We service test tanks and training pools, and this season we're also entering a pool competition, so we want our own small tethered underwater ROV with two manipulator arms. We need two a year: one to work and one in reserve. It should be a middle-priced machine. It has to be dependable, but nobody is paying for an offshore tool. The water is fresh and chlorinated, up to 30 °C, and we go down to 10 m. It must go through a 450 mm square hatch and onto a 750 mm shelf, and weigh under 10 kg so that one person can lift it in.

One arm carries our profiling float, which has a round body 52 mm across, and other loads up to 1.5 kg weighed in the water. The other handles pipe, rope and handles from next to nothing up to 50 mm thick, and loads up to 0.5 kg. They won't both be fully loaded at once. Each gripper should turn half a turn either way, and the pilot has to see both. The vehicle must move sideways without turning, pull at least 50 N ahead against its tether, and hold itself level with a load out in front. Divers may be in the water, so a 12 mm test finger mustn't reach a propeller.

The poolside box exists already: 48 V DC behind a 25 A fuse and a stop switch. The tether is 9 mm thick and carries power and Ethernet. A damaged thruster should be changeable at the poolside with hand tools, without opening the dry electronics. We have a general workshop with a lathe, a mill, welding and a few printers. Our usual suppliers do sheet cutting and bending, castings, mouldings, plastics, rubber, plating, circuit boards and underwater connectors.

**Design reasoning**

**What the loads ask**

I measure x forward, y to port and z up from the skid soles, in mm.

- The heavy load is 1.5 kg × 9.81 = 14.7 N, held at x 329, y −64. The lift thrusters stand at x 18, so it tips the nose with 14.7 × 0.311 = 4.6 N m.
- The vehicle's own stability is small. With 8.4 kg and the centre of mass 13 mm under the centre of buoyancy, it rights itself with at most 1.1 N m. Thrusters must hold the pitch.
- A load gripped 100 mm off its middle puts 1.5 N m on the wrist.
- At 10 m the gauge pressure is 0.1 MPa.

**Choosing the layout**

| Question | Chosen | Rejected, and why |
|---|---|---|
| Thrusters | four level at 45°, three upright | Two upright: nothing holds 4.6 N m of pitch. Two level, facing ahead: no sideways motion |
| Arms | fixed reach with a turning wrist | An elbow each: 0.84 kg for two more gear motors alone, plus the foam to float them |
| Lower arm | 64 to starboard, z 41 | On the centre line its 45 mm drive must sit below z 18.5 to clear the hull, and the fingers would hang below the skids |
| Upper wrist drive | 35 below the claw's axis, geared 1:1 | In line: the heavy drive rises 35 mm and costs about 2 of the 13 mm of stability |
| Lower jaws | lead screw | A servo must hold 2 × 34 N × 0.084 m = 5.7 N m all the time; the claw's servo peaks at 2.5 |

The dry hull lies between two side plates that form the skids. The camera sits at z 171, between the arms. The claw's tip is about 28° above it and the jaws about 43° below, so a tilt of ±60° covers both.

**Seven thrusters behind finger-proof guards**

Each has a 78 mm propeller in an 80 mm duct, on a flooded 28 mm motor. It is rated at 22 N, with 0.2 N m at 2800 rpm, which is 59 W at the shaft. The ideal power for 22 N through this annulus is about 25 W, so the rating is credible. Ahead, 4 × 22 × cos 45° = 62 N.

The guards' rings leave gaps of 10.4 mm at most. Water-lubricated motors need no shaft seal.

**Wrists that keep side load off their bearings**

Both wrists use a 36 mm planetary gear motor giving 3 N m, twice the 1.5 N m needed. The two output bearings are only 7 mm apart, centre to centre. Alone, they would see about 500 N each from the payload's moment. An acetal sleeve therefore supports the jaw can out to x 175, and takes about 42 N at its mouth.

The upper wrist's gears have module 1 and 35 teeth. At 3 N m the tooth force is 3 / 0.0175 = 171 N. The drive shaft runs on into a bush in the saddle, which takes about four fifths of that force off the drive's own bearings.

**Two different grips**

The claw's fingers ride on parallelograms with 36 mm cranks, so the pads stay parallel from 0 to 56 mm. One servo drives both through toothed sectors. Holding at 0.8 N m, it gives 0.8 / (2 × 0.036) = 11 N a finger. At a friction of 0.3 that carries 6.6 N against the 4.9 N load.

The jaws close on the float with four fingers in silicone sleeves. The screw is Tr 8 × 2: 2π × 0.25 N m / 2 mm × 0.34 efficiency ≈ 265 N. Through two links this gives 3.3 N m a jaw, or 40 N at the float. I count on 34 N after pin friction, which holds 2 × 34 × 0.3 = 20 N against 14.7. The wet sleeves need a friction of at least 14.7 / 68 = 0.22, which a grip test must show. The screw locks itself, so the motor rests. Two 6 mm rods guide the block and keep side load off the screw.

**Keeping 10 m of water out**

The hull is PVC tube, 120 outside with a 4 mm wall. Even an endless tube buckles only at about 2E(t/D)³ = 2 × 2800 × (4/116)³ = 0.23 MPa. Each cap has two O-rings. Pressure-type lip seals guard the wrist and jaw shafts.

**Materials and processes for two a year**

No tooling pays at this volume, so the shapes suit sheet, bar, tube and printing.

| Pieces | Material | Process and what it asks |
|---|---|---|
| Side plates, bulkheads, stern and tail plate | HDPE, 10 mm | routed, the front bulkhead milled; reliefs in square corners. It just floats |
| Ducts, propellers, brackets, saddle, jaw head, fingers | PA12 | nylon powder printing; blade edges 1 mm; precise seats reamed |
| Guards, covers, yoke, cleats, tether clamp | PETG | filament printing; small pieces flat and solid |
| Hull tube; wrist tubes, arm sleeve | PVC; acetal | turned, with relieved tube mouths |
| Caps, noses, jaw can, arm housing | 6061 | turned, anodised |
| Gears, arm shaft; cranks | 7075 | turned, gears hobbed; cranks milled |
| Wrist shafts, lead screw, guide rods, crank shaft | stainless 316 | turned |
| Cheeks, finger plates, levers | 6061 | laser cut |
| Travelling block; jaw links | brass; 6061 | milled, reamed |
| Floats | PVC foam, 60 kg/m³ | milled slabs |

Bought parts include the motors, servos, bearings, seals, camera, computer, speed controllers, converters and connectors.

**Power, heat and cables**

All seven thrusters at their peak draw 7 × 9.4 = 66 A at 12 V, from a converter good for 83 A. A second converter feeds the arms, computer and camera, so the thrusters can't pull their 12 V rail down. An aluminium shelf leads the converters' 28 W through the rear cap to the water, at about 1.3 K/W, or 36 K of rise.

Twelve sealed sockets carry every cable but the tether. Each kind of circuit has its own pole count and key. Cable loops at the grippers pay out half a turn either way.

**Assembly and service**

1. Build and leak-test the wrist drives and the jaw can.
2. Screw the drives to the front bulkhead; add the yoke, rear bulkhead and hull.
3. Fit the saddle with the claw and camera, then the lower arm.
4. Add the tail, covers and foam.
5. Close the frame with the side plates, which already carry six thrusters.
6. Plug in, clamp the tether and trim in water with the steel weights.

A side thruster comes off with one plug and two bolts. The tail thruster needs the stern cover off first.

**Check against the brief**

The larger motors for the upright thrusters aren't in the model that follows yet. Its release waits for them, for the buyer's answer, and for the tests, prices and open risks listed below.

| Target | Verdict |
|---|---|
| 1.5 kg, held level | **Missed for long holds, and for heavy loads gripped well off their middle.** The starboard lift thruster must give 22 N, or 26 N with about 15% of its jet lost on the skid. That lies between its rated 22 and peak 28 N, and peaks are limited to 10 s. The tail must push 22.5 N down in reverse, to be tested. The lift thrusters stand 252 mm apart, so a load gripped 100 mm off its middle can add 14.7 × 0.1 / 0.252 = 5.8 N to starboard: (22 + 5.8) / 0.85 = 33 N. The upright thrusters need larger motors that hold this 33 N, and the tail's 22.5 N in reverse, without a time limit; their hubs, weight and current have to be worked out |
| 0.5 kg in the claw | 6.6 N of grip against 4.9 if the friction reaches 0.3; to be tested |
| 52 mm float; objects to 50 mm | Met; the jaws' tips open to about 104 and the jaws shut to about 29, and the claw opens to 56 |
| Half a turn either way | Met with short loads. **Missed with a long float or pipe:** a load can strike the other gripper on the way round once it reaches more than about 170 mm from the jaws' axis, or 145 mm from the claw's. A question for the buyer: may the controller stop such loads short of the other gripper, once the pilot has told it that the load is long? A full half turn needs the arms further apart, which costs stability |
| Both grippers in view | Jaws met, by tilting. **Claw missed at one wrist angle:** a quarter turn that brings its servo underneath hides the fingertips. To grip at that angle, the controller turns the claw a quarter the other way: the fingers stand the same, with the servo on top. A load turned through it is still hidden in passing |
| Sideways motion | Met: the level thrusters all act 206 mm off their common middle. At equal thrust the bow pair's turning cancels the stern pair's, and 4 × sin 45° = 2.8 times one thruster's push is left sideways |
| 50 N ahead | Calculated to 59 N; to be tested. The stern plate runs round the tail's jet and holds the tether on the centre line behind it. Clamped beside the jet, 72 mm off that line, the tether would take 8.7 N off each level port thruster to hold the heading: 62 − 2 × 8.7 × cos 45° = 50 N, with nothing to spare. The tether pulls 78 mm below the thrusters, so at 50 N the tail must push about 50 × 0.078 / 0.203 = 19 N down to keep the vehicle level. With the 22.5 N that its larger motor must hold in reverse, the pull can reach 22.5 × 0.203 / 0.078 = 59 N |
| 10 m | Hull calculated to 0.23 MPa; seals to be tested |
| Chlorinated water at 30 °C | To be tested; the large converter's base reaches about 30 + 36 = 66 °C |
| 450 mm hatch | Met: 372 wide, about 320 high over the claw's cable |
| 750 mm shelf | Met: 661 long over the stern plate, about 680 over the tail's cable loop, and about 700 with the tether turned aside behind its clamp |
| Under 10 kg | About 8.4 kg estimated, without the extra weight of the larger upright motors; to be weighed |
| 12 mm finger | Met: 10.4 mm |
| 48 V, 25 A | 930 W / 48 V = 19.4 A at peak, and more as the tether's voltage drops. It reaches 25 A at 930 / 25 = 37 V; to be tested with the real tether and the larger upright motors, which add to the 930 W |
| 9 mm tether | Met: clamped at the stern, then potted in a 9.1 mm bore |
| Thruster change | Met: each plug is outside the dry hull, and each bracket has two bolts, or three at the tail |
| Dependable | Not shown; the flooded motors, shaft seals and flexing cables need an endurance run |
| Middle price | Not costed; bought parts and workshop hours must be priced before release |

**Trade-offs, and risks still open**

- Fully open and turned upright, the lower jaws reach about 27 mm below the soles. On the floor they must open level.
- Shut, they leave about 29 mm between them, so thin pipe belongs to the claw.
- The wrists have no hard stops; the controller must protect the cables. A lost count could tear one, so this is open: either stops are added, or the controller's limits are proved before release.
- A side knock of around 100 N on the jaws may bend the guide rods. This is an estimate, to be tested. It isn't settled: the knocks to expect in a tank have to be worked out, and the rods made thicker if those exceed it.
- Opening the hull means removing the wet plugs, camera pod, stern cover, tail bracket and tether clamp.

design.py (build123d, millimetres) builds the pieces and their assembly, and ends with product, the parts list, where each made piece names the folder of its shop programs. Its other words: bodies: what moves as one, the first standing still; joins: how the copies of a body hold; joints: a tree, each at 0 in the pose drawn; stops: copies that meet at the end of a range; loops: pins that close a linkage; couples: gears, screws, belts and cables; cables: drawn only; order: each copy with the way it comes from, and how far; show: about six seconds of the product at work; yearly: how many are made in a year; spec: the ratings, loads, sizes and flows of such a product; drives: what moves each axis; tools: tool points with their payload; balances: it walks, flies, swims or balances. Part 1 of 5:

FILE: design.py
"""Tethered competition ROV: seven guarded thrusters, a parallel claw on top and a four-finger gripper low at the bow."""

import math
from bisect import bisect
from collections import defaultdict, namedtuple
from contextlib import contextmanager
from itertools import accumulate

from build123d import *

# Sizes are in the vehicle's own axes: x forward, y to port, z up from the soles of the skids.
NOSE_UP = 35

# ---- Fits and fastenings
RUN = 0.05  # off a shaft that turns
SLIP = 0.02  # off a shaft that slides into a hub
BEARING_PRESS, BEARING_GRIP = 0.015, 0.005  # N7 seats, k5 shafts
PLUG_PLAY = 0.1  # off a plug that carries an O-ring
PLATE_PLAY = 0.3  # in routed slots and bores
LEAD_IN = 0.5
CLEAR = {2.5: 2.9, 2.9: 3.4, 3: 3.4, 4: 4.5, 4.2: 4.5}  # clearance holes
PILOT = {2.2: 1.7, 2.9: 2.3, 4.2: 3.2}  # for thread-forming screws
INSERTS = {3: (4, 6), 4: (5, 8)}  # brass inserts for the screws that come out at every opening of the hull: hole, length
PITCH = {2.5: 0.45, 3: 0.5, 4: 0.7, 6: 1, 8: 1.25, 10: 1.5, 16: 1.5}
GLAND = {1.5: (1.1, 2), 2: (1.5, 2.65), 2.5: (2, 3.15)}  # O-ring cord: its groove's depth from the bore, and width
SUNK, SINK_D = 0.3, 6.72  # countersunk M3 heads lie this far under a tube's skin
MOUTH_RELIEF, MOUTH_L, MOUTH_RAMP = 1.6, 7.5, 2  # a tube's mouth is wider than its O-rings, which so pass its screw holes untouched
MARK_D = 2  # two drilled spots face each other when a wrist is at zero

# ---- Thrusters
GUARD_D, GUARD_RIM, GUARD_RIM_H, GUARD_H, GRILLE_T = 110, 3.5, 7, 12, 5
GRILLE_RINGS, GRILLE_BAR, GRILLE_SPOKES, GRILLE_SPOKE, GRILLE_EYE = (15, 27.5, 40), 2.2, 6, 2.8, (15, 10)  # no opening passes a 12 mm finger, and 30 N bend it by 1 mm
POST_R, POST_D, POST_ANGLES = 50.5, 8, (30, 150, 270)
DUCT_L, DUCT_BORE, DUCT_D, DUCT_TAIL_D = 36, 80, 94, 86
PAD_R, PAD_W, PAD_PCD, PAD_DEEP = 56, 24, 20, 10
SPIDER_D, SPIDER_T, SPIDER_ARM, SPIDER_ARM_H, MOTOR_SEAT = 29, 4, 3.5, 7, -13
CONE_H, CONE_SEAT, CABLE_SLOT = 7.5, 3, 6
CONE_ROOF = (3, 8)  # from and to where the cone roofs its cable slot, over 1 thick
CABLE_CLAMP, CLAMP_R, CLAMP_SCREW_X, CLAMP_LUG = (22, 8, 6), 46, 7, 11  # on a lug at the duct's lip, under the guard's rim
CLAMP_GRIP, CLAMP_RIB = 0.4, 2  # its groove squeezes the jacket by a tenth, and its rib by as much again
BELL_D, BELL_H, STATOR_D, STATOR_BASE_D, STATOR_BASE_T, STATOR_HOLES, STUD_D, STUD_L = 28, 25, 22, 25.6, 3.5, 19, 6, 11
DRIVE_PEG_R, DRIVE_PEG_D = 9, 3
PROP_D, PROP_PITCH, PROP_HUB_D, PROP_HUB_L, PROP_WEB, BLADES = 78, 70, 33, 19, 3, 3
BLADE_ROWS = ((13, 18, 3), (22, 25, 2.4), (31, 30, 1.9), (40, 26, 1.5))  # radius, chord, thickness
BLADE_Z, BLADE_EDGE_R = 4, 0.5  # both edges are 1 thick, as nylon powder forms 0.8 at least
BRACKET_W, BRACKET_T, BRACKET_LEG, BRACKET_OFFSET, BRACKET_BOLTS, BRACKET_DROP, BRACKET_SINK = 40, 8, 17, 6, 12, 9, 3
TOE = 45  # of the level thrusters
BOW_X, STERN_X, LIFT_Z, SEAT_Z = 150, -180, 93, 36

# ---- Frame
PLATE, SIDE_Y, DOGBONE = 10, 110, 2.5  # SIDE_Y: the side plates' inner faces
FRONT_X, REAR_X = 108, -72  # the bulkheads' aft faces
POST_X, POST_W, POST_TOP, SKID_TOP = -46, 38, 114, 28
SIDE_OUTLINE = ((-216, 5, 6), (-178, 0, 60), (130, 0, 20), (188, 31, 2), (183, 40, 2), (175, SEAT_Z, 3), (128, SEAT_Z, 3), (124, 45, 3), (102, 45, 4), (90, SKID_TOP, 15),
                (POST_X, SKID_TOP, 14), (POST_X, POST_TOP, 3), (POST_X - POST_W + 12, POST_TOP, 6), (POST_X - POST_W, 72, 20), (POST_X - POST_W, 18, 3), (-143, 18, 12),
                (-158, SEAT_Z, 3), (-212, SEAT_Z, 8), (-226, 18, 6))  # x, z, corner radius
FRONT_TAB, FRONT_SCREW_Z, FRONT_FOOT, FRONT_SHOULDER = (12, 24), 34, 8, 44
REAR_TAB, REAR_SCREW_Z, REAR_FOOT, REAR_SHOULDER = (31, 45), (21, 55), 12, 62
RING_R, FRONT_TOWER, REAR_TOWER, CRADLE_W = 70, (33, 236), (55, 177), 30  # towers: half width, top
STERN_PLATE_X, STERN_PLATE_Z, STERN_TAB, STERN_SCREWS = (-214, -150), 8, 16, 20
STERN_BAY, STERN_BRIDGE = 45, 18  # the stern plate runs right round the tail thruster's jet, and holds the tether behind it on the centre line: radius and width
TAIL_W, TAIL_SCREW_Y, TAIL_CABLE, COVER_SCREW = 115, 40, (-106, 47, 8), (-97, 32)  # TAIL_CABLE: x, y, width
TAIL_ACCESS = 8  # the rear cap's top screw comes out through this hole
YOKE_T, YOKE_OUTLINE = 6, ((63, 140, 3), (63, 162, 8), (53, 181, 6), (27, 184, 4), (23, 198, 1))
CLEAT, CLEAT_X, CLEAT_BOLTS = (38, 23, 4), -61, ((-51, 14), (-51, 26))
WEIGHT, WEIGHT_T, WEIGHT_AT, WEIGHT_BOLTS = (64, 24), 10, (-117, 13), ((-137, 9), (-97, 9))  # aft on the skid, clear of every jet
WEIGHTS = (3, 1)  # outside and inside the port skid; the starboard skid has the same holes, for trimming in the pool
TETHER_D, TETHER_AT, TETHER_CLAMP, TETHER_SCREWS = 9, (-283, 0), (20, 36, 15), 24
TETHER_GRIP, TETHER_RIB, TETHER_RIBS = 0.9, 2, (-5, 5)  # the groove squeezes the jacket by a tenth, and its ribs by as much again

# ---- Hull
HULL_D, HULL_BORE, HULL_SEAL_D, HULL_L, HULL_X, HULL_Z = 120, 112, 113, 250, -108, 101
CAP_T, CAP_PLUG, CAP_DISH, CAP_GROOVES, CAP_CORD, CAP_SCREW_Z, CAP_ANGLES = 8, 22, (95, 102), (9.5, 15), 2.5, 5, (90, 210, 330)
PRY_X, PRY_GAP = 57.4, 2  # two slots under a cap's flange take a lever
PORTS = ((-33, 12), (-11, 12), (11, 12), (33, 12), (-33, -12), (33, -12), (0, 33))  # M10 sockets
BIG_PORT = (0, -26)  # M16 x 1.5: tether aft, vent forward
PENETRATORS = {8: (13, 4.1), 10: (16, 4.6), 16: (22, 9.1)}  # thread: across flats, bore
PENETRATOR_HEAD, PENETRATOR_L = 8, 14
CABLE_PLUG, SOCKET_THREAD, LEAD_PLUG = (15, 22), (12, 1), (8, 10, 7, 5)  # the wet plug: diameter, reach; the dry one: diameter, length; and those of both their noses
CIRCUITS = {"Thruster": (3, 12, 90), "Wrist": (6, 2, 45), "Jaw": (2, 5, 135), "Claw": (4, 5, 0), "Camera": (8, 2, 180)}  # poles, amps, angle of the key: no plug enters another circuit's socket
PLUG_FLAT, PLUG_KEY = 0.5, (1.2, 1)  # the depth of a nose's flat; the width and depth of its keyway
TAIL_X = HULL_X - CAP_T / 2 - BRACKET_DROP  # the tail bracket's middle screw locks the rear cap
TAIL_Z = HULL_Z + HULL_D / 2
TAIL_THRUSTER_X = TAIL_X - BRACKET_T - PAD_R

# ---- Electronics, along the tray from the rear cap's rim
TRAY_START, TRAY_L, TRAY_W, TRAY_T = 2, 200, 108, 2
SHELF_T, SHELF_END, SHELF_FOOT_TOP, SHELF_SCREW = 6, 42, 6, (22, 2.5)  # SHELF_SCREW: y and z on the cap's floor
TRAY_WINDOWS = ((57, 0), (136, 0))
TRAY_WINDOW = (12, 80)
BOARD_T, STANDOFF_D, STANDOFF_H, BOARD_HOLE = 1.6, 4.2, 8, 2.7
CONTROL_BOARD, CONTROL_HOLES, CONTROL_X = (66, 84), (58, 76), 97
POWER_BOARD, POWER_HOLES, POWER_X = (64, 72), (56, 64), 97
COMPUTER, COMPUTER_HOLES, COMPUTER_X = (48, 48), (41, 41), 167
JACK_H, ETHERNET, USB, HEADER = 14, (-6, 16, 12), (9, 7, 18), (-20, 8)  # the jacks face forward: y, width, and how far the plug stands out; HEADER: x, height
BRICK, BRICK_HOLES, BRICK_X, BRICK_TERMINAL = (37, 58, 13), (26, 47), 23, (20, 5, 7)
BRICK_BUS = (15, 6)  # the socket of its data lead: y, width
LOGIC_BRICK, LOGIC_AT, LOGIC_TERMINAL = (33, 23, 10), (26, 8.5), (18.5, 5, 5)  # terminals: x, y, height
INLET_CAN, INLET_CAN_AT, INLET_LEGS = (16, 31.5), (8, -44), (0.8, 7.5, 3.5)  # the 48 V capacitor: diameter, length; x and y of its foot; its legs' diameter, pitch and length
ESC, ESC_X, ESC_Y = (30, 16, 6), (26, 168), ((-35, -12, 35), (-30, -10, 10, 30))
POWER_INLET, POWER_ROW, POWER_PLUGS = (-6, 7), 25, (-21, -7, 7, 21)  # terminals and sockets, from the board's middle
CONTROL_SOCKETS = {"lower wrist": (-26, -24), "upper wrist": (-26, 24), "depth": (-26, -9), "aft signals": (-26, 7), "supply": (0, 35), "computer": (0, -36),
                   "jaw": (26, -22), "claw": (26, 22), "front signals": (26, 0), "tilt": (26, -12), "converter": (-17.5, 4.5)}

# ---- Wrist drives
WRIST_D, WRIST_BORE, WRIST_SEAL_D, WRIST_L = 45, 37, 38, FRONT_X - REAR_X
WRIST_FLANGE, WRIST_PLUG, WRIST_CAP_T, WRIST_CORD, WRIST_GROOVE, WRIST_SCREW_Z = 18, 16, 6, 2, 10, 4.5
WRIST_MOUNT_PCD, WRIST_PASS, MOUNT_SINK = 37, 25, 3.5
WRIST_SHAFT, WRIST_HUB_D, WRIST_OUT = 12, 18, 24
GEAR_PIN, HUB_PIN, PLATE_PIN = (4, 20), (4, 30), (2, 10)  # ISO 8752 spring pins: diameter, length
MOTOR_PIN, DRIVE_SLOT = (3, 16), (3.05, 6)  # an ISO 8742 pin across the motor's shaft slides into an open slot of the hub: width, depth
WRIST_BEARING, WRIST_BEARING_Z = (12, 21, 5, 14.9), (-23, -16)  # 6801: bore, outside, width, inner ring
SEAL_D, SEAL_W, CLIP_T, CLIP_SLOT, CLIP_GROOVE = {10: 28, 12: 22}, {10: 7, 12: 6}, 1, 1.1, {10: 9.6, 12: 11.5}  # DIN 3760 and DIN 471, by the shaft
CLIP_LAND = 1.5  # from a bearing's face to the end of its seat; beyond it the seal's track lies under the rings' bore, within the seal's h11
Gearmotor = namedtuple("Gearmotor", "d gearbox motor encoder boss boss_h pcd screw deep shaft shaft_l flat flat_l")
WRIST_MOTOR = Gearmotor(36, 46, 50, 14, 22, 2.5, 28, 3, 7, 8, 20, 0, 0)  # its shaft has a cross hole in place of a flat
WRIST_MOTOR_Z = -WRIST_FLANGE - WRIST_PLUG
MOTOR_PIN_Z = WRIST_MOTOR_Z + 7

# ---- Upper arm
UPPER_Z, GEAR_MODULE, GEAR_TEETH, GEAR_BACKLASH = 245, 1, 35, 0.1
GEAR_X, GEAR_FACE, GEAR_L, GEAR_HUB_D, GEAR_PIN_Z = 137, 8, 18, 22, 13  # GEAR_X: the front of their teeth
UPPER_DRIVE_Z = UPPER_Z - GEAR_MODULE * GEAR_TEETH
ARM_D, ARM_X, ARM_L, ARM_SCREWS, END_PLAY = 32, 148, 51, (17, 34), 0.1
SPIGOT_D, RINSE_Z, SIDE_ANGLE = 22, 15, -35  # SIDE_ANGLE: the angle of the rinsing port's screw and the hub's pin
BUSH = (12, 14, 12, 20, 1)  # flanged polymer bush: bore, outside, length, flange, its thickness
HUB_X, HUB_L, HUB_SOCKET, HUB_PIN_Z, TONGUE_L, TONGUE_BOLT = ARM_X + ARM_L + BUSH[4] + END_PLAY, 13, 11, 5, 8.5, (217.5, 11)
SADDLE_WEB, SADDLE_WEB_X, SADDLE_WEB_Z, SADDLE_SCREW_Z = (22, 30), 156, (172, 238), (179, 220)
SADDLE_X, SADDLE_Z, SADDLE_LEDGE, SADDLE_LEDGE_X, SADDLE_BED = (139, 207), (192, 214), 41, 171, (20, 233)
SADDLE_BEAD = 4  # along the top edges of its ledge and its bed

# ---- Claw
CRANK_X, SECTOR_MODULE, SECTOR_TEETH, SECTOR_FIRST = 232, 1.25, 14, -80
CRANK_Y = SECTOR_MODULE * SECTOR_TEETH / 2
LINK_L, LINK_T, LINK_W, LINK_EYE, GUIDE_X, GUIDE_Y = 36, 5, 6, 9, 256, 5
CLAW_ANGLE, CLAW_SHUT, CLAW_OPEN = 48, 10, 72
CLAW_GAP, CLAW_SLEEVE_D, CHEEK_T, PORT_CHEEK_T, CHEEK_R = 5.6, 5, 3, 4, 5
FINGER_L, FINGER_W, FINGER_BOLTS = 75, 14, (45, 61)  # FINGER_W: with its pad
FINGER_FACE = CRANK_Y + LINK_L * math.sin(math.radians(CLAW_SHUT))  # from the rear pivot to the pad's face
PAD_X, RUBBER_T, RUBBER_W, PAD_NOTCH = 36, 5, 12, (55, 14, 3)  # the notch beds a pipe: place, width, depth
SERVO, SERVO_AXIS, SERVO_UP, SERVO_EARS, SERVO_HOLES = (40.4, 20, 36.7), 10.1, 7.5, (54.5, 2.5), (49.5, 10)  # standard size
SERVO_BOSS, SERVO_SPLINE, SERVO_TAP, SERVO_SPACER, SERVO_LEAD_Z = (13, 1.6), (5.9, 25, 3.8), 7, 19, -22  # the standard 25-tooth spline: diameter, teeth, length
HORN, HORN_HUB, HORN_PCD = (20, 2.5), (8, 2), 14  # the standard disc horn: diameter, thickness
CRANK_FLANGE_D, CRANK_SOCKET, CRANK_FLATS, CRANK_BUSH = 23, 9, 6.5, (6, 8, 4, 12, 1)  # CRANK_FLATS: across the two

# ---- Lower arm
LOWER_Y, LOWER_Z, JAW_MOTOR_X = -64, 41, 196
SLEEVE_D, SLEEVE_L, SLEEVE_FLANGE, SLEEVE_PCD, SLEEVE_ANGLES, SLEEVE_FLOOR = 40, 57, (54, 5), 47, (105, 225, 345), 2  # 1.5 behind the can, for the sheet's 0.4 either way
SLEEVE_PILOT, SLEEVE_HOLE = 3, 3.6  # its spigot passes the bulkhead freely and enters the wrist nose's seal bore so far; wide screw holes let it find its place
JAW_MOTOR = Gearmotor(22, 22, 32, 0, 12, 2, 17, 2.5, 4, 4, 12, 1.5, 8)
CAN_D, CAN_L, CAN_BORE, CAN_DEEP, CAN_SOCKET, CAN_PIN_Z, CAN_PLAY = 32, 74.5, 26, 61, 11, -70, 0.2
CAN_FLANGE_T, CAN_PCD, CAN_CORD, CAN_GROOVE = 4, 38, 1.5, -6.5
MOTOR_PLATE_T, WIRE_HOLE, PLATE_PIN_R = 4.5, (12, 3.5), 13.5
NOSE_D, NOSE_SKIRT, NOSE_L, NOSE_ROOM, NOSE_PCD, NOSE_PORT = 44, 10, 36, 22, 36, (20.5, 10.5, 16)  # NOSE_PORT: radius, z and diameter of the penetrator's seat
PORT_ANGLE, HEAD_SCREW_ANGLES = 270, (60, 120, 240, 300)  # the lead screw's set screw is driven through the penetrator's port
JAW_BEARING, JAW_BEARING_Z, JAW_SEAL_Z, HEAD_BUSH = (10, 26, 8, 15.1), 16, 27, (10, 12, 7, 18, 1)  # 6000: it bears 490 N of thrust, and the screw gives 400
BORE_CLIP = (27.2, 1.3, 1.2)  # DIN 472: its groove's diameter and width, and its thickness
SCREW_D, SCREW_LEAD, SCREW_FROM, SCREW_TO, SCREW_HUB_D, SCREW_COLLAR, SCREW_SET_Z = 8, 2, 47, 82, 12, (14, 3), 9.5
SCREW_FLANKS, SCREW_ROOT = 30, 5.4  # Tr 8 x 2, ISO 2904, 7e: the angle between its flanks, and its root's diameter

# ---- Jaws: u forward from the pivots, v out from the arm's axis
PIVOT_X, PIVOT_V, HEAD_T, HEAD_EAR, JAW_GAP, JAW_SLEEVE_D, JAW_PLAY = 245, 14, 6, 6.5, 18, 7, 0.2
JAW_CRANK, BLOCK_PIN, BLOCK, PIN_D, PIN_L = (4, 34), (24, 8.5), (10, 27, 12), 4, 18
GUIDE_ROD, ROD_Z, ROD_HEAD, ROD_POCKET, ROD_PRESS = (6, 45), 15, (7.5, 2), (8, 2.3), 0.03  # two rods above and below the screw guide the block: diameter, length
ROD_RIB, BLOCK_EYE, BLOCK_NECK, BLOCK_FILLET = 12, 11, 4.5, 2.25  # the head's rib that holds the rods; the block's eyes stand on necks between the links' forks
JAW_SHUT, JAW_OPEN, STOP_D = -8.1, 18, 14  # shut, the fingertips meet; open, the block meets the head's stop
LEVER_T, LEVER_R, JAW_LINK_W, JAW_LINK_EYES, FORK_L = 3, 6, 7, (9, 12), 9
YELLOW_W, YELLOW_T, YELLOW_R, YELLOW_APEX, YELLOW_SLOPE, YELLOW_WRAP = 14, 10, 57, (84, 33.2), 7, 34
YELLOW_CORE, YELLOW_ROOT = 11, 25  # beyond its flat root, which ends so far before the curve, a finger is a round core in a silicone sleeve
YELLOW_BOLTS = (49, 35)  # back along the straight from where the curve begins

# ---- Camera pod
POD_X, POD_Z, POD_D, POD_BORE, POD_L = 191, 171, 54, 48, 62
POD_CAP_T, POD_PLUG, POD_DISH, POD_CORD, POD_GROOVE, POD_RECESS = 8, 8, 40, 2, 2.5, (30, 1)
POD_PORT, POD_SCREWS, HOLDER_D, HOLDER_H = (6, -13), ((-7, 14), (-7, -14)), 46, 17
MICRO, MICRO_AXIS, MICRO_DOWN, MICRO_EARS, MICRO_HOLES, MICRO_BOSS, SPLINE = (22.8, 12.2, 22.7), 6.1, 15.9, (32.3, 2.5), 27.8, (11.6, 4), (4.8, 3)
CAMERA, LENS, CAMERA_Z, CRADLE_WALL, CRADLE_PIN, TILT = (19, 19, 12), (14, 12), 43, 2, 4, 60

# ---- Covers. Rows: x, half width, top, fullness of the shoulder
SKIN, FAIRING_WAIST, SEAM = 2, 205, 0.15
FAIRING_ROWS = ((28, 54, 246, 2.6), (52, 70, 251, 2.9), (85, 74, 255, 3), (122, 74, 258, 3.1), (138, 74, 258, 3.1), (162, 73, 255, 3.2), (184, 70, 242, 3.5))
FAIRING_HEM = ((0, 184, 0), (44, 184, 10), (60, 194, 15), (118, 188, 24), (139, 138, 6), (200, 142, 0))  # x, z, corner radius
FAIRING_SCREWS, FAIRING_BOSS, COLLAR_X, BAND, CLAW_LEAD = ((126, 26), (149, 26)), 10, -2, (-1, 12, 0.4), (111, 41)
GEAR_HOOD = (108, 124, 21.5)  # where it starts, where it is full, radius
FAIRING_MOUTH = ((150, -1, 0), (157, 21, 20), (166, 36, 6), (200, 36, 0), (200, -1, 0))  # seen from above: x, y, corner radius
AFT_CORE_X, FRONT_CORE_X, CORE_FOOT, GLUE_PAD = (55, 107), (115, 160), 128, (24, 22, 208)  # GLUE_PAD: length, height, middle
CORE_HALF = 84  # under the fairing's hem the foam reaches out to the lift thrusters' intakes
AFT_CORE = ((0.5, 248, 0), (46, 245, 32), (67, 221, 32), (67, 184, 8), (CORE_HALF, 180, 8), (CORE_HALF, CORE_FOOT, 3))  # y, z, corner radius
FRONT_CORE = ((35, 249, 3), (56, 241, 25), (69, 220, 25), (69, 146, 3), (58, 146, 3), (35, 168, 3))
SHOULDER_CORE, SHOULDER_CORE_L = ((0.5, 183, 0), (67, 183, 20), (CORE_HALF, 180, 8), (CORE_HALF, CORE_FOOT, 3)), 40
FLANK_CORE, FLANK_CORE_L = ((26, 160, 0), (CORE_HALF, 160, 8), (CORE_HALF, CORE_FOOT, 3)), 50
BOW_CORE, BOW_CORE_L = ((44, 238, 3), (67, 230, 16), (67, 146, 3), (44, 146, 3)), 17
NAPE_CORE, NAPE_CORE_L = ((0.5, 243, 0), (54, 241, 32), (54, SHOULDER_CORE[0][1], 0)), 18
BELLY_CORE, BELLY_SLICES = ((40, 127, 0), (69, 127, 3), (69, 66, 3), (40, 66, 0)), 4  # between the hull and a lift thruster
CHIN_CORE = ((38, 52, 0), (38, 18, 6))  # one slice under the hull, behind the front bulkhead, bears the weight of the jaws' guide
QUARTER_CORE, QUARTER_CORE_X = ((58, 191, 0), (96, 191, 16), (96, CORE_FOOT, 16), (58, CORE_FOOT, 3)), (-122, -73)  # on the stern cover's flanks
COVER_CORE_X, COVER_CORE_W, COVER_CORE_H = (-103, -75), 100, 29.5  # under the stern cover
COVER_ROWS = ((-138, 52, 42, 210), (-104, 58, 46, 215), (REAR_X - 0.5, 58, 44, 222))  # x, half width at foot and shoulder, top
COVER_EDGE, COVER_COLLAR = 9, (-102, -80, -56)
COVER_VENT_D, COVER_VENT_X = 5, -76  # lets the air out at the cover's highest point
COVER_RIB, COVER_RIB_X = ((60, 192, 1), (47, 223, 10)), (-84, -78)

# ---- The profiling float in the jaws is payload. Rows along its axis: diameter, height
FLOAT_LEAN, FLOAT_D, SYRINGE_R, SYRINGE_D = 14, 52, 36, 14
FLOAT_BODY = ((40, -118), (FLOAT_D, -72), (FLOAT_D, 45), (46, 84))
FLOAT_TOP, FLOAT_TIP, FLOAT_FOOT, FLOAT_RING, FLOAT_OUT = 222, 250, -246, 20, 300

# ---- Cables
MOTOR_CABLE, SIGNAL_CABLE = 4.5, 4
CLAW_LOOP = ((212, 60, 301), (170, 81, 318), (120, 76, 311), (105, 50, 284))  # it leans to port, and pays out half a turn either way
JAW_BIGHT = ((JAW_MOTOR_X + NOSE_PORT[1], LOWER_Y, 106), (200, 8, 100), (182, 12, 46), (190, -30, 46))  # it hangs free before the hull, and pays out half a turn either way

X, Y, Z = Vector(1, 0, 0), Vector(0, 1, 0), Vector(0, 0, 1)
UP = (Align.CENTER, Align.CENTER, Align.MIN)


# ================================================================ Features that many pieces share
def polar(r, angle):
    return r * math.cos(math.radians(angle)), r * math.sin(math.radians(angle))


def corners(w, h, x=0, y=0):
    return [(x + i * w / 2, y + j * h / 2) for i in (-1, 1) for j in (-1, 1)]


def both_sides(half):
    """A symmetric outline from its right half."""
    return [*half, *[(-x, y, r) for x, y, r in reversed(half)]]


def outline(points, plane=Plane.XY):
    """A face through (x, y, corner radius)."""
    with BuildSketch(plane) as face:
        with BuildLine():
            Polyline(*[p[:2] for p in points], close=True)
        make_face()
        for x, y, r in points:
            if r:
                fillet(face.vertices().sort_by_distance((x, y, 0))[0], r)
    return face.sketch


def block(x0, x1, y0, y1, z0, z1, mode=Mode.ADD):
    with Locations(((x0 + x1) / 2, (y0 + y1) / 2, (z0 + z1) / 2)):
        Box(abs(x1 - x0), abs(y1 - y0), abs(z1 - z0), mode=mode)


def rod(d, at, along, length, mode=Mode.ADD):
    with Locations(Plane(at, z_dir=along)):
        Cylinder(d / 2, length, align=UP, mode=mode)


def holes(d, points):
    with Locations(*points):
        Circle(d / 2, mode=Mode.SUBTRACT)


def dogbones(points, toward):
    """Reliefs for a round cutter in square inside corners that open toward a point."""
    holes(2 * DOGBONE, [(x + math.copysign(1.6, toward[0] - x), y + math.copysign(1.6, toward[1] - y)) for x, y in points])


def hole(at, along, d, depth, **more):
    return {"at": list(at), "along": list(along), "d": d, "depth": depth, **more}


def tapped(at, along, size, deep):
    return hole(at, along, round(size - PITCH[size], 1), deep + 2 * PITCH[size], tap=size, tap_depth=deep)


def radial(r, angle, z):
    """A point on a round piece, and the way to its axis."""
    return (*polar(r, angle), z), (*polar(-1, angle), 0)


def cross_hole(d, angle, z, pin):
    """Right through a round piece of diameter d, for a spring pin."""
    return hole(*radial(d / 2, angle, z), pin[0], d + 1)


def zero_mark(d, z):
    return hole(*radial(d / 2, 0, z), MARK_D, 0.3)


def drill(table):
    """Cuts drilled holes with their points, threads, reamed sizes and countersinks."""
    for h in table:
        with Locations(Plane(Vector(h["at"]) - Vector(h["along"]), z_dir=h["along"])):
            Cylinder(h.get("ream", h["d"]) / 2, h["depth"] + 1, align=UP, mode=Mode.SUBTRACT)
            if "tap" in h:
                Cylinder(h["tap"] / 2, h["tap_depth"] + 1, align=UP, mode=Mode.SUBTRACT)
            if "countersink" in h:
                Cone(h["countersink"] / 2 + 1, 0, h["countersink"] / 2 + 1, align=UP, mode=Mode.SUBTRACT)
            with Locations((0, 0, h["depth"] + 1)):
                Cone(h["d"] / 2, 0, 0.3 * h["d"], align=UP, mode=Mode.SUBTRACT)


def revolved(points):
    """Revolves a half section (r, z) about z."""
    revolve(outline([(r, z, 0) for r, z in points], Plane.XZ), Axis.Z)


# A turned piece: steps (diameter, from, to) outside and inside, grooves (root diameter, from, width), and the chamfer of its corners.
Turned = namedtuple("Turned", "outside inside grooves edge", defaults=((), (), LEAD_IN))


def contour(steps, edge, bore=False):
    """The (r, z) line of a row of steps, with a lead-in on every corner that stands out; a gap between two steps is a cone."""
    way, line = -1 if bore else 1, []
    for k, (d, z0, z1) in enumerate(steps):
        for z, other, inward in ((z0, k - 1, 1), (z1, k + 1, -1)):
            rise = way * (d - steps[other][0]) / 2 * math.isclose(z, steps[other][1 + (other < k)]) if 0 <= other < len(steps) else 2 * edge
            c = min(edge, rise / 2 if rise > 0.4 else rise, (z1 - z0) / 3) if d and rise > 0 else 0
            line += [(d / 2 - way * c, z), (d / 2, z + inward * c)][::inward] if c else [(d / 2, z)]
    return [p for p, q in zip(line, [None, *line]) if not q or math.dist(p, q) > 1e-6]


def turn(piece):
    start, end = piece.outside[0][1], piece.outside[-1][2]
    revolved(contour(piece.outside, piece.edge) + contour(piece.inside or [(0, start, end)], piece.edge, True)[::-1])
    for d, z, width in piece.grooves:
        revolve(outline([(d / 2, z, 0), (d, z, 0), (d, z + width, 0), (d / 2, z + width, 0)], Plane.XZ), Axis.Z, mode=Mode.SUBTRACT)


def gland(bore, z, cord):
    return round(bore - 2 * GLAND[cord][0], 2), z, GLAND[cord][1]


def tooth_half(module, teeth, r, backlash):
    """Half the angle of a 20 degree involute tooth at radius r."""
    involute = lambda a: math.tan(a) - a
    pitch_r, pressure = module * teeth / 2, math.radians(20)
    return math.degrees((math.pi * module / 2 - backlash) / 2 / pitch_r + involute(pressure) - involute(math.acos(min(pitch_r * math.cos(pressure) / r, 1))))


def toothed(module, teeth, angles, foot_r):
    """The outline of a wheel with teeth at these angles; their flanks rise from foot_r."""
    pitch_r, root_r = module * teeth / 2, module * (teeth / 2 - 1.25)
    flank = [(r, tooth_half(module, teeth, r, GEAR_BACKLASH)) for r in (foot_r, pitch_r, pitch_r + module)]
    with BuildSketch() as wheel:
        with BuildLine():
            for a, b in zip(angles, [*angles[1:], angles[0] + 360]):
                ThreePointArc(*[polar(r, a - half) for r, half in flank])
                Line(polar(flank[2][0], a - flank[2][1]), polar(flank[2][0], a + flank[2][1]))
                ThreePointArc(*[polar(r, a + half) for r, half in flank])
                if b - a < 1.5 * 360 / teeth:
                    ThreePointArc(polar(foot_r, a + flank[0][1]), polar(root_r, (a + b) / 2), polar(foot_r, b - flank[0][1]))
                else:  # the plain back of a sector
                    run_out = 180 / teeth
                    ThreePointArc(polar(foot_r, a + flank[0][1]), polar(root_r + 0.3, a + 0.7 * run_out), polar(root_r, a + run_out))
                    ThreePointArc(polar(root_r, a + run_out), polar(root_r, (a + b) / 2), polar(root_r, b - run_out))
                    ThreePointArc(polar(root_r, b - run_out), polar(root_r + 0.3, b - 0.7 * run_out), polar(foot_r, b - flank[0][1]))
        make_face()
    return wheel.sketch


def belt(circles):
    """The face inside a band drawn anticlockwise round circles (x, y, r)."""
    sides = []
    for (x0, y0, r0), (x1, y1, r1) in zip(circles, [*circles[1:], circles[0]]):
        sides.append(math.degrees(math.atan2(y1 - y0, x1 - x0) - math.acos((r0 - r1) / math.dist((x0, y0), (x1, y1)))))
    on = lambda circle, angle: Vector(circle[:2]) + Vector(polar(circle[2], angle))
    with BuildSketch() as face:
        with BuildLine():
            for k, circle in enumerate(circles):
                ThreePointArc(on(circle, sides[k - 1]), on(circle, sides[k - 1] + (sides[k] - sides[k - 1]) % 360 / 2), on(circle, sides[k]))
                Line(on(circle, sides[k]), on(circles[(k + 1) % len(circles)], sides[k]))
        make_face()
    return face.sketch


# ================================================================ Frame
LEVEL_SEATS = [(x + dx, SEAT_Z - BRACKET_DROP) for x in (BOW_X, STERN_X) for dx in (-BRACKET_BOLTS, BRACKET_BOLTS)]
LIFT_SEATS = [(POST_X - BRACKET_DROP, LIFT_Z + dz) for dz in (-BRACKET_BOLTS, BRACKET_BOLTS)]
FRAME_SCREWS = [(FRONT_X + PLATE / 2, FRONT_SCREW_Z), (REAR_X + PLATE / 2, REAR_SCREW_Z[1]), *[(STERN_X + dx, STERN_PLATE_Z + PLATE / 2) for dx in (-STERN_SCREWS, STERN_SCREWS)]]
CLEAT_SCREW = (REAR_X + PLATE / 2, REAR_SCREW_Z[0])
EDGE_DEEP = 19  # pilots in the plates' edges
FRONT_EDGE_HOLES = [hole((s * SIDE_Y, FRONT_SCREW_Z, PLATE / 2), -s * X, PILOT[4.2], EDGE_DEEP) for s in (-1, 1)]
REAR_EDGE_HOLES = [hole((s * SIDE_Y, z, PLATE / 2), -s * X, PILOT[4.2], EDGE_DEEP) for s in (-1, 1) for z in REAR_SCREW_Z]
STERN_EDGE_HOLES = [hole((STERN_X + dx, s * SIDE_Y, PLATE / 2), -s * Y, PILOT[4.2], EDGE_DEEP) for s in (-1, 1) for dx in (-STERN_SCREWS, STERN_SCREWS)]
TAIL_EDGE_HOLES = [hole((REAR_X, s * TAIL_SCREW_Y, PLATE / 2), -X, PILOT[4.2], EDGE_DEEP) for s in (-1, 1)]
WRIST_AXES = ((0, UPPER_DRIVE_Z), (LOWER_Y, LOWER_Z))
WRIST_MOUNTS = [(y + dy, z + dz) for y, z in WRIST_AXES for dy, dz in (polar(WRIST_MOUNT_PCD / 2, a) for a in range(0, 360, 90))]
SADDLE_SCREWS = [(s * sum(SADDLE_WEB) / 2, z) for s in (-1, 1) for z in SADDLE_SCREW_Z]
TAIL_SCREWS = [(s * TAIL_SCREW_Y, TAIL_Z + PLATE / 2) for s in (-1, 1)]
TAIL_SEATS = [(TAIL_X + BRACKET_DROP, s * BRACKET_BOLTS) for s in (-1, 1)]
COVER_SEATS = [(COVER_SCREW[0], s * COVER_SCREW[1]) for s in (-1, 1)]
TETHER_SEATS = [(TETHER_AT[0], TETHER_AT[1] + s * TETHER_SCREWS / 2) for s in (-1, 1)]
MOUNT_SINK_D = 6.5


def make_side_plate():
    slots = [(FRONT_X + PLATE / 2, sum(FRONT_TAB) / 2, PLATE, FRONT_TAB[1] - FRONT_TAB[0]), (REAR_X + PLATE / 2, sum(REAR_TAB) / 2, PLATE, REAR_TAB[1] - REAR_TAB[0]),
             (STERN_X, STERN_PLATE_Z + PLATE / 2, STERN_TAB, PLATE)]
    with BuildPart() as plate:
        with BuildSketch():
            add(outline(SIDE_OUTLINE))
            for x, z, w, h in slots:
                with Locations((x, z)):
                    Rectangle(w + PLATE_PLAY, h + PLATE_PLAY, mode=Mode.SUBTRACT)
                dogbones(corners(w + PLATE_PLAY, h + PLATE_PLAY, x, z), (x, z))
            holes(CLEAR[4], [*LEVEL_SEATS, *LIFT_SEATS, *FRAME_SCREWS, CLEAT_SCREW, *CLEAT_BOLTS, *WEIGHT_BOLTS])
        extrude(amount=PLATE)
    return plate.part


def tab_edge(tab):
    """The corners of a tab that goes through a side plate."""
    return [(SIDE_Y, tab[0], 0), (SIDE_Y + PLATE, tab[0], 0), (SIDE_Y + PLATE, tab[1], 0), (SIDE_Y, tab[1], 0)]


def tab_reliefs(tab):
    for s in (-1, 1):
        for z, way in zip(tab, (-1, 1)):
            dogbones([(s * SIDE_Y, z)], (2 * s * SIDE_Y, z + way))


def make_front_bulkhead():
    half, top = FRONT_TOWER
    with BuildPart() as plate:
        with BuildSketch():
            add(outline(both_sides([(SIDE_Y, FRONT_FOOT - 2, 0), *tab_edge(FRONT_TAB), (SIDE_Y, FRONT_SHOULDER, 0), (96, FRONT_SHOULDER + 4, 8), (80, 72, 15), (RING_R, 84, 15),
                                    (RING_R, 130, 50), (half, 168, 12), (half, top, 8)])))
            tab_reliefs(FRONT_TAB)
            holes(HULL_D + PLATE_PLAY, [(0, HULL_Z)])
            holes(WRIST_PASS, WRIST_AXES)
            with Locations(*WRIST_AXES):  # room for the motor screws' heads, which clock the drives
                for angle in (45, 135):
                    SlotCenterToCenter(WRIST_MOTOR.pcd, MOUNT_SINK_D, rotation=angle, mode=Mode.SUBTRACT)
            holes(CLEAR[3], WRIST_MOUNTS)
            holes(CLEAR[2.9], SADDLE_SCREWS)
            holes(PILOT[2.9], [Vector(LOWER_Y, LOWER_Z) + Vector(polar(SLEEVE_PCD / 2, a)) for a in SLEEVE_ANGLES])
            holes(WRIST_D, [(-LOWER_Y + 4, LOWER_Z)])  # lets water through
        extrude(amount=PLATE)
        for y, z in WRIST_MOUNTS:
            rod(MOUNT_SINK_D, (y, z, PLATE), -Z, MOUNT_SINK, Mode.SUBTRACT)
        drill(FRONT_EDGE_HOLES)
    return plate.part


def make_rear_bulkhead():
    half, top = REAR_TOWER
    with BuildPart() as plate:
        with BuildSketch():
            add(outline(both_sides([(SIDE_Y, REAR_FOOT, 0), *tab_edge(REAR_TAB), (SIDE_Y, REAR_SHOULDER, 0), (92, REAR_SHOULDER, 6), (RING_R, 84, 15), (RING_R, 130, 30),
                                    (half, 150, 12), (half, top, 5), (CRADLE_W, top, 6), (CRADLE_W, UPPER_DRIVE_Z, 2)])))
            tab_reliefs(REAR_TAB)
            holes(HULL_D + PLATE_PLAY, [(0, HULL_Z)])
            holes(WRIST_D + PLATE_PLAY, [*WRIST_AXES, (-LOWER_Y, LOWER_Z)])
            holes(CLEAR[4.2], TAIL_SCREWS)
        extrude(amount=PLATE)
        drill(REAR_EDGE_HOLES)
    return plate.part


def make_stern_plate():
    aft, fore = STERN_PLATE_X
    tab = (STERN_X - STERN_TAB / 2, STERN_X + STERN_TAB / 2)
    with BuildPart() as plate:
        with BuildSketch() as face:
            with Locations((TAIL_THRUSTER_X - STERN_BAY / 2, 0)):
                SlotCenterToCenter(STERN_BAY, 2 * (STERN_BAY + STERN_BRIDGE))
            port = [(x, y, r) for y, x, r in [(SIDE_Y, aft, 0), *tab_edge(tab), (SIDE_Y, fore, 0)]]
            add(outline([*port, *[(x, -y, r) for x, y, r in reversed(port)]]))
            fillet(face.vertices().filter_by(lambda v: abs(v.Y) < SIDE_Y - 1 and min(abs(v.X - aft), abs(v.X - fore)) < 1e-6), 8)
            with Locations((TAIL_THRUSTER_X - STERN_BAY / 2, 0)):
                SlotCenterToCenter(STERN_BAY, 2 * STERN_BAY, mode=Mode.SUBTRACT)
            for s in (-1, 1):
                for x, way in zip(tab, (-1, 1)):
                    dogbones([(x, s * SIDE_Y)], (x + way, 2 * s * SIDE_Y))
            holes(INSERTS[4][0], TETHER_SEATS)
        extrude(amount=PLATE)
        drill(STERN_EDGE_HOLES)
    return plate.part


def make_tail_plate():
    with BuildPart() as plate:
        with BuildSketch():
            add(outline([(TAIL_X, -TAIL_W / 2, 8), (REAR_X, -TAIL_W / 2, 2), (REAR_X, TAIL_W / 2, 2), (TAIL_X, TAIL_W / 2, 8)]))
            holes(CLEAR[4], [(TAIL_X + BRACKET_DROP, 0)])
            holes(INSERTS[4][0], TAIL_SEATS)
            holes(INSERTS[3][0], COVER_SEATS)
            holes(TAIL_ACCESS, [(HULL_X + CAP_SCREW_Z, 0)])
            with Locations((TAIL_CABLE[0], TAIL_W / 2)):  # the upper wrist's cable is laid in from the side
                SlotCenterToCenter(TAIL_W - 2 * TAIL_CABLE[1], TAIL_CABLE[2], rotation=90, mode=Mode.SUBTRACT)
        extrude(amount=PLATE)
        drill(TAIL_EDGE_HOLES)
    return plate.part


def make_yoke():
    """Widens the rear bulkhead's seats between the hull and the upper wrist drive, and takes the tail plate's screws."""
    with BuildPart() as yoke:
        with BuildSketch():
            add(outline(both_sides(YOKE_OUTLINE)))
            holes(HULL_D + PLATE_PLAY, [(0, HULL_Z)])
            holes(WRIST_D + PLATE_PLAY, WRIST_AXES[:1])
            holes(CLEAR[4.2], TAIL_SCREWS)
        extrude(amount=YOKE_T)
    return yoke.part


def make_cleat():
    """Spreads the rear bulkhead's lower screw over the soft plate."""
    length, height, thick = CLEAT
    with BuildPart() as cleat:
        with BuildSketch():
            add(outline([(CLEAT_X - length / 2 - 3, 20 - height / 2, 3), (CLEAT_X + length / 2, 20 - height / 2, 5), (CLEAT_X + length / 2 - 3, 20 + height / 2, 5), (CLEAT_X - length / 2 + 8, 20 + height / 2, 8)]))
        extrude(amount=thick)
        chamfer(cleat.edges().group_by(Axis.Z)[0] + cleat.edges().group_by(Axis.Z)[-1], LEAD_IN)
        for x, z in (CLEAT_SCREW, *CLEAT_BOLTS):
            rod(CLEAR[4], (x, z, 0), Z, thick, Mode.SUBTRACT)
    return cleat.part


WEIGHT_HOLES = [hole((x, z, WEIGHT_T), -Z, CLEAR[4], WEIGHT_T + 1) for x, z in WEIGHT_BOLTS]


def make_trim_weight():
    """A stack of these on the port skid balances the lower arm, and holds the centre of mass 13 below that of buoyancy."""
    with BuildPart() as weight:
        with BuildSketch():
            with Locations(WEIGHT_AT):
                RectangleRounded(*WEIGHT, 3)
        extrude(amount=WEIGHT_T)
        drill(WEIGHT_HOLES)
    return weight.part


def make_tether_clamp():
    length, width, height = TETHER_CLAMP
    with BuildPart() as clamp:
        with BuildSketch():
            RectangleRounded(length, width, 5)
            holes(CLEAR[4], [(0, s * TETHER_SCREWS / 2) for s in (-1, 1)])
        extrude(amount=height)
        with BuildPart(mode=Mode.SUBTRACT):
            with BuildSketch(Plane.YZ):
                SlotOverall(2 * (TETHER_D - TETHER_GRIP), TETHER_D, rotation=90)
            extrude(amount=length, both=True)
            for x in TETHER_RIBS:
                block(x - TETHER_RIB / 2, x + TETHER_RIB / 2, -width, width, TETHER_D - 2 * TETHER_GRIP, height, Mode.SUBTRACT)
    return clamp.part


# ================================================================ Thruster: the water enters at -z, the pad faces -y
PAD_SCREWS = [polar(PAD_PCD / 2, a) for a in range(45, 360, 90)]
POSTS = [polar(POST_R, a) for a in POST_ANGLES]
MOTOR_SCREWS = [(s * STATOR_HOLES / 2, 0) for s in (-1, 1)]
CLAMP_SCREWS = [(s * CLAMP_SCREW_X, CLAMP_R) for s in (-1, 1)]
SPIDER_Z = MOTOR_SEAT - SPIDER_T


def make_duct():
    """The motor goes in with its cable on: the plug passes between two arms, and the leads slide into the hub's open slot."""
    end, bore, skin = DUCT_L / 2, DUCT_BORE / 2, DUCT_D / 2
    with BuildPart() as duct:
        with BuildSketch(Plane.XZ):  # a nozzle with a bell mouth
            with BuildLine():
                ThreePointArc((bore, -7), (bore + 1.1, 5 - end), (skin - 3, -end))
                Line((skin - 3, -end), (skin - 2, -end))
                RadiusArc((skin - 2, -end), (skin, 2 - end), -2)
                ThreePointArc((skin, 2 - end), (skin - 1, 2), (DUCT_TAIL_D / 2, end))
                Polyline((DUCT_TAIL_D / 2, end), (bore + 1, end), (bore, 11), (bore, -7))
            make_face()
        revolve(axis=Axis.Z)
        with BuildSketch(Plane.XY.offset(-end)):  # ribs for the guards' screws
            for angle in POST_ANGLES:
                with Locations(polar(POST_R - 5, angle)):
                    SlotCenterToCenter(10, POST_D, rotation=angle)
            Circle(skin - 4.5, mode=Mode.SUBTRACT)
        extrude(amount=DUCT_L)
        with BuildSketch(Plane.XY.offset(-end)):  # the lug of the cable's clamp
            with Locations((0, CLAMP_R)):
                RectangleRounded(*CABLE_CLAMP[:2], 3)
            Circle(skin - 4.5, mode=Mode.SUBTRACT)
        extrude(amount=CLAMP_LUG)
        with BuildSketch(Plane.XZ.offset(bore + 1)):
            RectangleRounded(PAD_W, PAD_W, 4)
        extrude(amount=PAD_R - bore - 1)
        with BuildSketch(Plane.XY.offset(SPIDER_Z)):  # four arms carry the motor
            for angle in (45, 135):
                Rectangle(DUCT_D - 4, SPIDER_ARM, rotation=angle)
            Circle(SPIDER_D / 2 + 1, mode=Mode.SUBTRACT)
        extrude(amount=SPIDER_ARM_H)
        rod(SPIDER_D + 3, (0, 0, SPIDER_Z), Z, SPIDER_T + 2)
        rod(STATOR_BASE_D + 0.4, (0, 0, MOTOR_SEAT), Z, 2, Mode.SUBTRACT)  # centres the motor
        with BuildSketch(Plane.XY.offset(SPIDER_Z)):
            Circle(3.5)
            with Locations(*MOTOR_SCREWS):
                Circle(CLEAR[3] / 2)
            with Locations((0, STATOR_HOLES)):
                SlotCenterToCenter(STATOR_HOLES, CABLE_SLOT, rotation=90)
        extrude(amount=SPIDER_T + 2, mode=Mode.SUBTRACT)
        for x, y in CLAMP_SCREWS:
            rod(PILOT[2.9], (x, y, -end), Z, CLAMP_LUG - 2, Mode.SUBTRACT)
        for x, y in POSTS:
            rod(PILOT[2.9], (x, y, -end), Z, DUCT_L, Mode.SUBTRACT)
        for x, z in PAD_SCREWS:
            rod(PILOT[2.9], (x, -PAD_R, z), Y, PAD_DEEP, Mode.SUBTRACT)
    return duct.part

def make_nose_cone():
    r = SPIDER_D / 2 + 1.5
    with BuildPart() as cone:
        with BuildSketch(Plane.XZ):
            with BuildLine():
                Polyline((0, CONE_H), (0, 0), (r, 0), (r, CONE_SEAT))
                ThreePointArc((r, CONE_SEAT), (r - 3, CONE_H - 2), (r - 9, CONE_H))
                Line((r - 9, CONE_H), (0, CONE_H))
            make_face()
        revolve(axis=Axis.Z)
        for x, y in MOTOR_SCREWS:
            rod(CLEAR[3], (x, y, 0), Z, CONE_H, Mode.SUBTRACT)
            rod(6.2, (x, y, CONE_SEAT), Z, CONE_H, Mode.SUBTRACT)
        block(-CABLE_SLOT / 2, CABLE_SLOT / 2, CONE_ROOF[0], r, 0, CABLE_SLOT, Mode.SUBTRACT)  # the cable leaves here
        block(-CABLE_SLOT / 2, CABLE_SLOT / 2, CONE_ROOF[1], r, 0, CONE_H, Mode.SUBTRACT)  # open where the dome falls to the slot
    return cone.part


def make_cable_clamp():
    """Presses the cable's jacket on the duct's lug, so that no pull reaches the motor's leads."""
    length, width, height = CABLE_CLAMP
    with BuildPart() as clamp:
        with BuildSketch():
            RectangleRounded(length, width, 3)
            holes(CLEAR[2.9], [(x, 0) for x, _ in CLAMP_SCREWS])
        extrude(amount=height)
        with BuildPart(mode=Mode.SUBTRACT):
            with BuildSketch(Plane.XZ):
                SlotOverall(2 * (MOTOR_CABLE - CLAMP_GRIP), MOTOR_CABLE, rotation=90)
            extrude(amount=width, both=True)
            block(-length, length, -CLAMP_RIB / 2, CLAMP_RIB / 2, MOTOR_CABLE - 2 * CLAMP_GRIP, height, Mode.SUBTRACT)
    return clamp.part


def make_guard():
    with BuildPart() as guard:
        with BuildSketch():
            for r in reversed(GRILLE_RINGS):
                Circle(r + GRILLE_BAR / 2)
                Circle(r - GRILLE_BAR / 2, mode=Mode.SUBTRACT)
            for k in range(GRILLE_SPOKES // 2):
                Rectangle(GUARD_D - GUARD_RIM, GRILLE_SPOKE, rotation=POST_ANGLES[0] + k * 360 / GRILLE_SPOKES)
            Circle(GRILLE_EYE[0] / 2)
            Circle(GRILLE_EYE[1] / 2, mode=Mode.SUBTRACT)  # over the rotor's stud
        extrude(amount=GRILLE_T)
        turn(Turned([(GUARD_D, 0, GUARD_RIM_H)], [(GUARD_D - 2 * GUARD_RIM, 0, GUARD_RIM_H)], edge=0.4))
        for x, y in POSTS:
            rod(POST_D, (x, y, 0), Z, GUARD_H)
            rod(CLEAR[2.9], (x, y, 0), Z, GUARD_H, Mode.SUBTRACT)
    return guard.part


def blade_section(chord, thick):
    """A lens of two arcs that run into round edges."""
    reach = chord / 2 - BLADE_EDGE_R
    face_r = (reach ** 2 + thick ** 2 / 4 - BLADE_EDGE_R ** 2) / (thick - 2 * BLADE_EDGE_R)
    x, y = polar(BLADE_EDGE_R, math.degrees(math.acos(reach / (face_r - BLADE_EDGE_R))))
    with BuildSketch() as section:
        with BuildLine():
            for s in (1, -1):
                ThreePointArc((s * (reach + x), s * y), (0, s * thick / 2), (-s * (reach + x), s * y))
                ThreePointArc((-s * (reach + x), s * y), (-s * chord / 2, 0), (-s * (reach + x), -s * y))
        make_face()
    return section.sketch


def propeller(hand):
    """Its hub slips over the motor's bell, and two pegs enter the bell's windows."""
    seat = MOTOR_SEAT + BELL_H
    top, foot = seat + PROP_WEB, seat + PROP_WEB - PROP_HUB_L
    with BuildPart() as blade:
        for r, chord, thick in BLADE_ROWS:
            with BuildSketch(Plane.YZ.offset(r)):
                with Locations((0, BLADE_Z)):
                    add(blade_section(chord, thick), rotation=-math.degrees(math.atan(PROP_PITCH / (2 * math.pi * r))))
        loft()
        Cylinder(PROP_D / 2, DUCT_L, mode=Mode.INTERSECT)
        if hand > 0:
            mirror(about=Plane.XZ, mode=Mode.REPLACE)
    with BuildPart() as prop:
        revolved([(0, foot), (PROP_HUB_D / 2, foot), (PROP_HUB_D / 2, top - 2), (PROP_HUB_D / 2 - 2, top), (0, top)])
        with PolarLocations(0, BLADES):
            add(blade.part)
        rod(BELL_D + 0.5, (0, 0, seat), -Z, PROP_HUB_L, Mode.SUBTRACT)
        rod(STUD_D + 0.3, (0, 0, seat), Z, PROP_WEB, Mode.SUBTRACT)
        for s in (-1, 1):
            rod(DRIVE_PEG_D, (s * DRIVE_PEG_R, 0, seat), -Z, 2)
    return prop.part


def make_right_propeller():
    return propeller(1)


def make_left_propeller():
    return propeller(-1)


def make_thruster_bracket():
    """Stands on a plate's edge at z = 0, with its leg on the plate's inner face. Eight holes take the pad square or toed."""
    inner = BRACKET_OFFSET + PLATE
    with BuildPart() as bracket:
        extrude(outline([(-BRACKET_W / 2, inner + BRACKET_T, 0), (-BRACKET_W / 2, -4, 12), (-8, -17, 10), (8, -17, 10), (BRACKET_W / 2, -4, 12), (BRACKET_W / 2, inner + BRACKET_T, 0)]), BRACKET_T, Z)
        block(-BRACKET_W / 2, BRACKET_W / 2, inner, inner + BRACKET_T, -BRACKET_LEG, 0)
        fillet(bracket.edges().filter_by(Axis.Y).group_by(Axis.Z)[0], 4)
        with PolarLocations(PAD_PCD / 2, 8):
            Cylinder(CLEAR[2.9] / 2, BRACKET_T, align=UP, mode=Mode.SUBTRACT)
            Cylinder(3, BRACKET_SINK, align=UP, mode=Mode.SUBTRACT)
        for x in (-BRACKET_BOLTS, 0, BRACKET_BOLTS):
            rod(CLEAR[4], (x, inner, -BRACKET_DROP), Y, BRACKET_T, Mode.SUBTRACT)
    return bracket.part


# ================================================================ Hull
def sunk_holes(d, wall, heights, angles):
    return [hole(*radial(d / 2, a, z), CLEAR[3], wall + 1, countersink=SINK_D + 2 * SUNK) for z in heights for a in angles]


def tube(d, bore, seal_d, length, seat):
    end = [(seal_d + MOUTH_RELIEF, 0, MOUTH_L), (seal_d, MOUTH_L + MOUTH_RAMP, seat)]
    return Turned([(d, 0, length)], [*end, (bore, seat, length - seat), *[(step, length - z1, length - z0) for step, z0, z1 in reversed(end)]])


def plug(seal_d, length):
    """The steps of what enters a tube: a collar that takes the screws, then the land of the O-rings."""
    return [(seal_d + MOUTH_RELIEF - PLUG_PLAY, 0, MOUTH_L - 0.2), (seal_d - PLUG_PLAY, MOUTH_L - 0.2, length)]


SHELF_SCREWS = [(s * SHELF_SCREW[0], SHELF_SCREW[1]) for s in (-1, 1)]
HULL_TUBE = tube(HULL_D, HULL_BORE, HULL_SEAL_D, HULL_L, CAP_PLUG + 1)
HULL_TUBE_HOLES = sunk_holes(HULL_D, (HULL_D - HULL_BORE) / 2, (CAP_SCREW_Z, HULL_L - CAP_SCREW_Z), CAP_ANGLES)
HULL_CAP = Turned([(HULL_D, -CAP_T, 0), *plug(HULL_SEAL_D, CAP_PLUG)], [(0, -CAP_T, 0), (CAP_DISH[0], 0, CAP_GROOVES[0]), (CAP_DISH[1], CAP_GROOVES[0], CAP_PLUG)],
                  [gland(HULL_SEAL_D, z, CAP_CORD) for z in CAP_GROOVES], 0.8)
HULL_CAP_HOLES = [*[tapped((x, y, -CAP_T), Z, 10, CAP_T + 3) for x, y in PORTS], {**tapped((*BIG_PORT, -CAP_T), Z, 16, CAP_T + 3), "pitch": PITCH[16]},
                  *[tapped(*radial(HULL_CAP.outside[1][0] / 2, a, CAP_SCREW_Z), 3, 6.8) for a in CAP_ANGLES],
                  *[tapped((y, z, 0), -Z, 3, 4.8) for y, z in SHELF_SCREWS], tapped(*radial(HULL_D / 2, 90, -CAP_T / 2), 4, 9)]
TRAY_STANDOFFS = [*corners(*CONTROL_HOLES, CONTROL_X), *corners(*COMPUTER_HOLES, COMPUTER_X), *corners(*POWER_HOLES, POWER_X)]
TRAY_HOLES = [hole((x, y, 0), -Z, STANDOFF_D, TRAY_T + 1) for x, y in TRAY_STANDOFFS]
SHELF_UNDER = -TRAY_T - SHELF_T
SHELF_HOLES = [*[hole((x, y, -TRAY_T), -Z, CLEAR[3], SHELF_T + 1) for x, y in corners(*BRICK_HOLES, BRICK_X)], *[hole((-CAP_PLUG, y, z), X, CLEAR[3], SHELF_T + 1) for y, z in SHELF_SCREWS]]


def make_hull_tube():
    with BuildPart() as hull:
        turn(HULL_TUBE)
        drill(HULL_TUBE_HOLES)
    return hull.part


def make_hull_cap():
    with BuildPart() as cap:
        turn(HULL_CAP)
        for s in (-1, 1):
            block(s * PRY_X, s * HULL_D, -HULL_D, HULL_D, -PRY_GAP, 0, Mode.SUBTRACT)
        drill(HULL_CAP_HOLES)
    return cap.part


def make_tray():
    """Carries the boards and speed controllers. Its top is z = 0."""
    with BuildPart() as tray:
        with BuildSketch():
            with Locations(((TRAY_START + TRAY_L) / 2, 0)):
                RectangleRounded(TRAY_L - TRAY_START, TRAY_W, 4)
            with Locations(*TRAY_WINDOWS):
                RectangleRounded(*TRAY_WINDOW, 4, mode=Mode.SUBTRACT)
            holes(CLEAR[3], corners(*BRICK_HOLES, BRICK_X))
        extrude(amount=-TRAY_T)
        drill(TRAY_HOLES)
    return tray.part


def make_heat_shelf():
    """Holds the tray on the rear cap's floor, and leads the two converters' 28 W at full thrust through the cap to the water: 1.3 K a watt, with paste on its faces."""
    with BuildPart() as shelf:
        block(-CAP_PLUG, SHELF_END, -BRICK[1] / 2, BRICK[1] / 2, SHELF_UNDER, -TRAY_T)
        block(-CAP_PLUG, SHELF_T - CAP_PLUG, -BRICK[1] / 2, BRICK[1] / 2, -TRAY_T, SHELF_FOOT_TOP)
        drill(SHELF_HOLES)
    return shelf.part


def board(size, screws):
    with BuildPart() as bare:
        with BuildSketch():
            RectangleRounded(*size, 3)
            holes(BOARD_HOLE, corners(*screws))
        extrude(amount=BOARD_T)
    return bare.part


def make_control_board():
    return board(CONTROL_BOARD, CONTROL_HOLES)


def make_power_board():
    return board(POWER_BOARD, POWER_HOLES)


# ================================================================ Wrist drive
def bearing_bore(bearing, seats):
    """From the motor: its pilot, two bearing seats on either side of a shoulder, then the bore of the lip seal, whose mouth centres the lower arm's sleeve."""
    shaft, d, width, _ = bearing
    return [(WRIST_MOTOR.boss + 0.1, WRIST_MOTOR_Z, SOCKET_Z[0]), (d - BEARING_PRESS, SOCKET_Z[0], seats[0] + width), (d - 2.4, seats[0] + width, seats[1]),
            (d - BEARING_PRESS, seats[1], seats[1] + width + CLIP_LAND), (SEAL_D[shaft], seats[1] + width + CLIP_LAND, 0)]


def clip_groove(bearing, seat):
    return CLIP_GROOVE[bearing[0]], seat + bearing[2], CLIP_SLOT


def motor_screws(motor):
    return [polar(motor.pcd / 2, a) for a in range(45, 360, 90)]


WRIST_STEPS, WRIST_TUBE_L = plug(WRIST_SEAL_D, WRIST_PLUG), WRIST_L - WRIST_FLANGE - WRIST_CAP_T
SOCKET_Z = (WRIST_MOTOR_Z + 3, WRIST_MOTOR_Z + WRIST_MOTOR.shaft_l + 1)
WRIST_NOSE = Turned([*[(d, -WRIST_FLANGE - z1, -WRIST_FLANGE - z0) for d, z0, z1 in reversed(WRIST_STEPS)], (WRIST_D, -WRIST_FLANGE, 0)], bearing_bore(WRIST_BEARING, WRIST_BEARING_Z),
                    [gland(WRIST_SEAL_D, -WRIST_FLANGE - WRIST_GROOVE - GLAND[WRIST_CORD][1], WRIST_CORD)], 0.3)
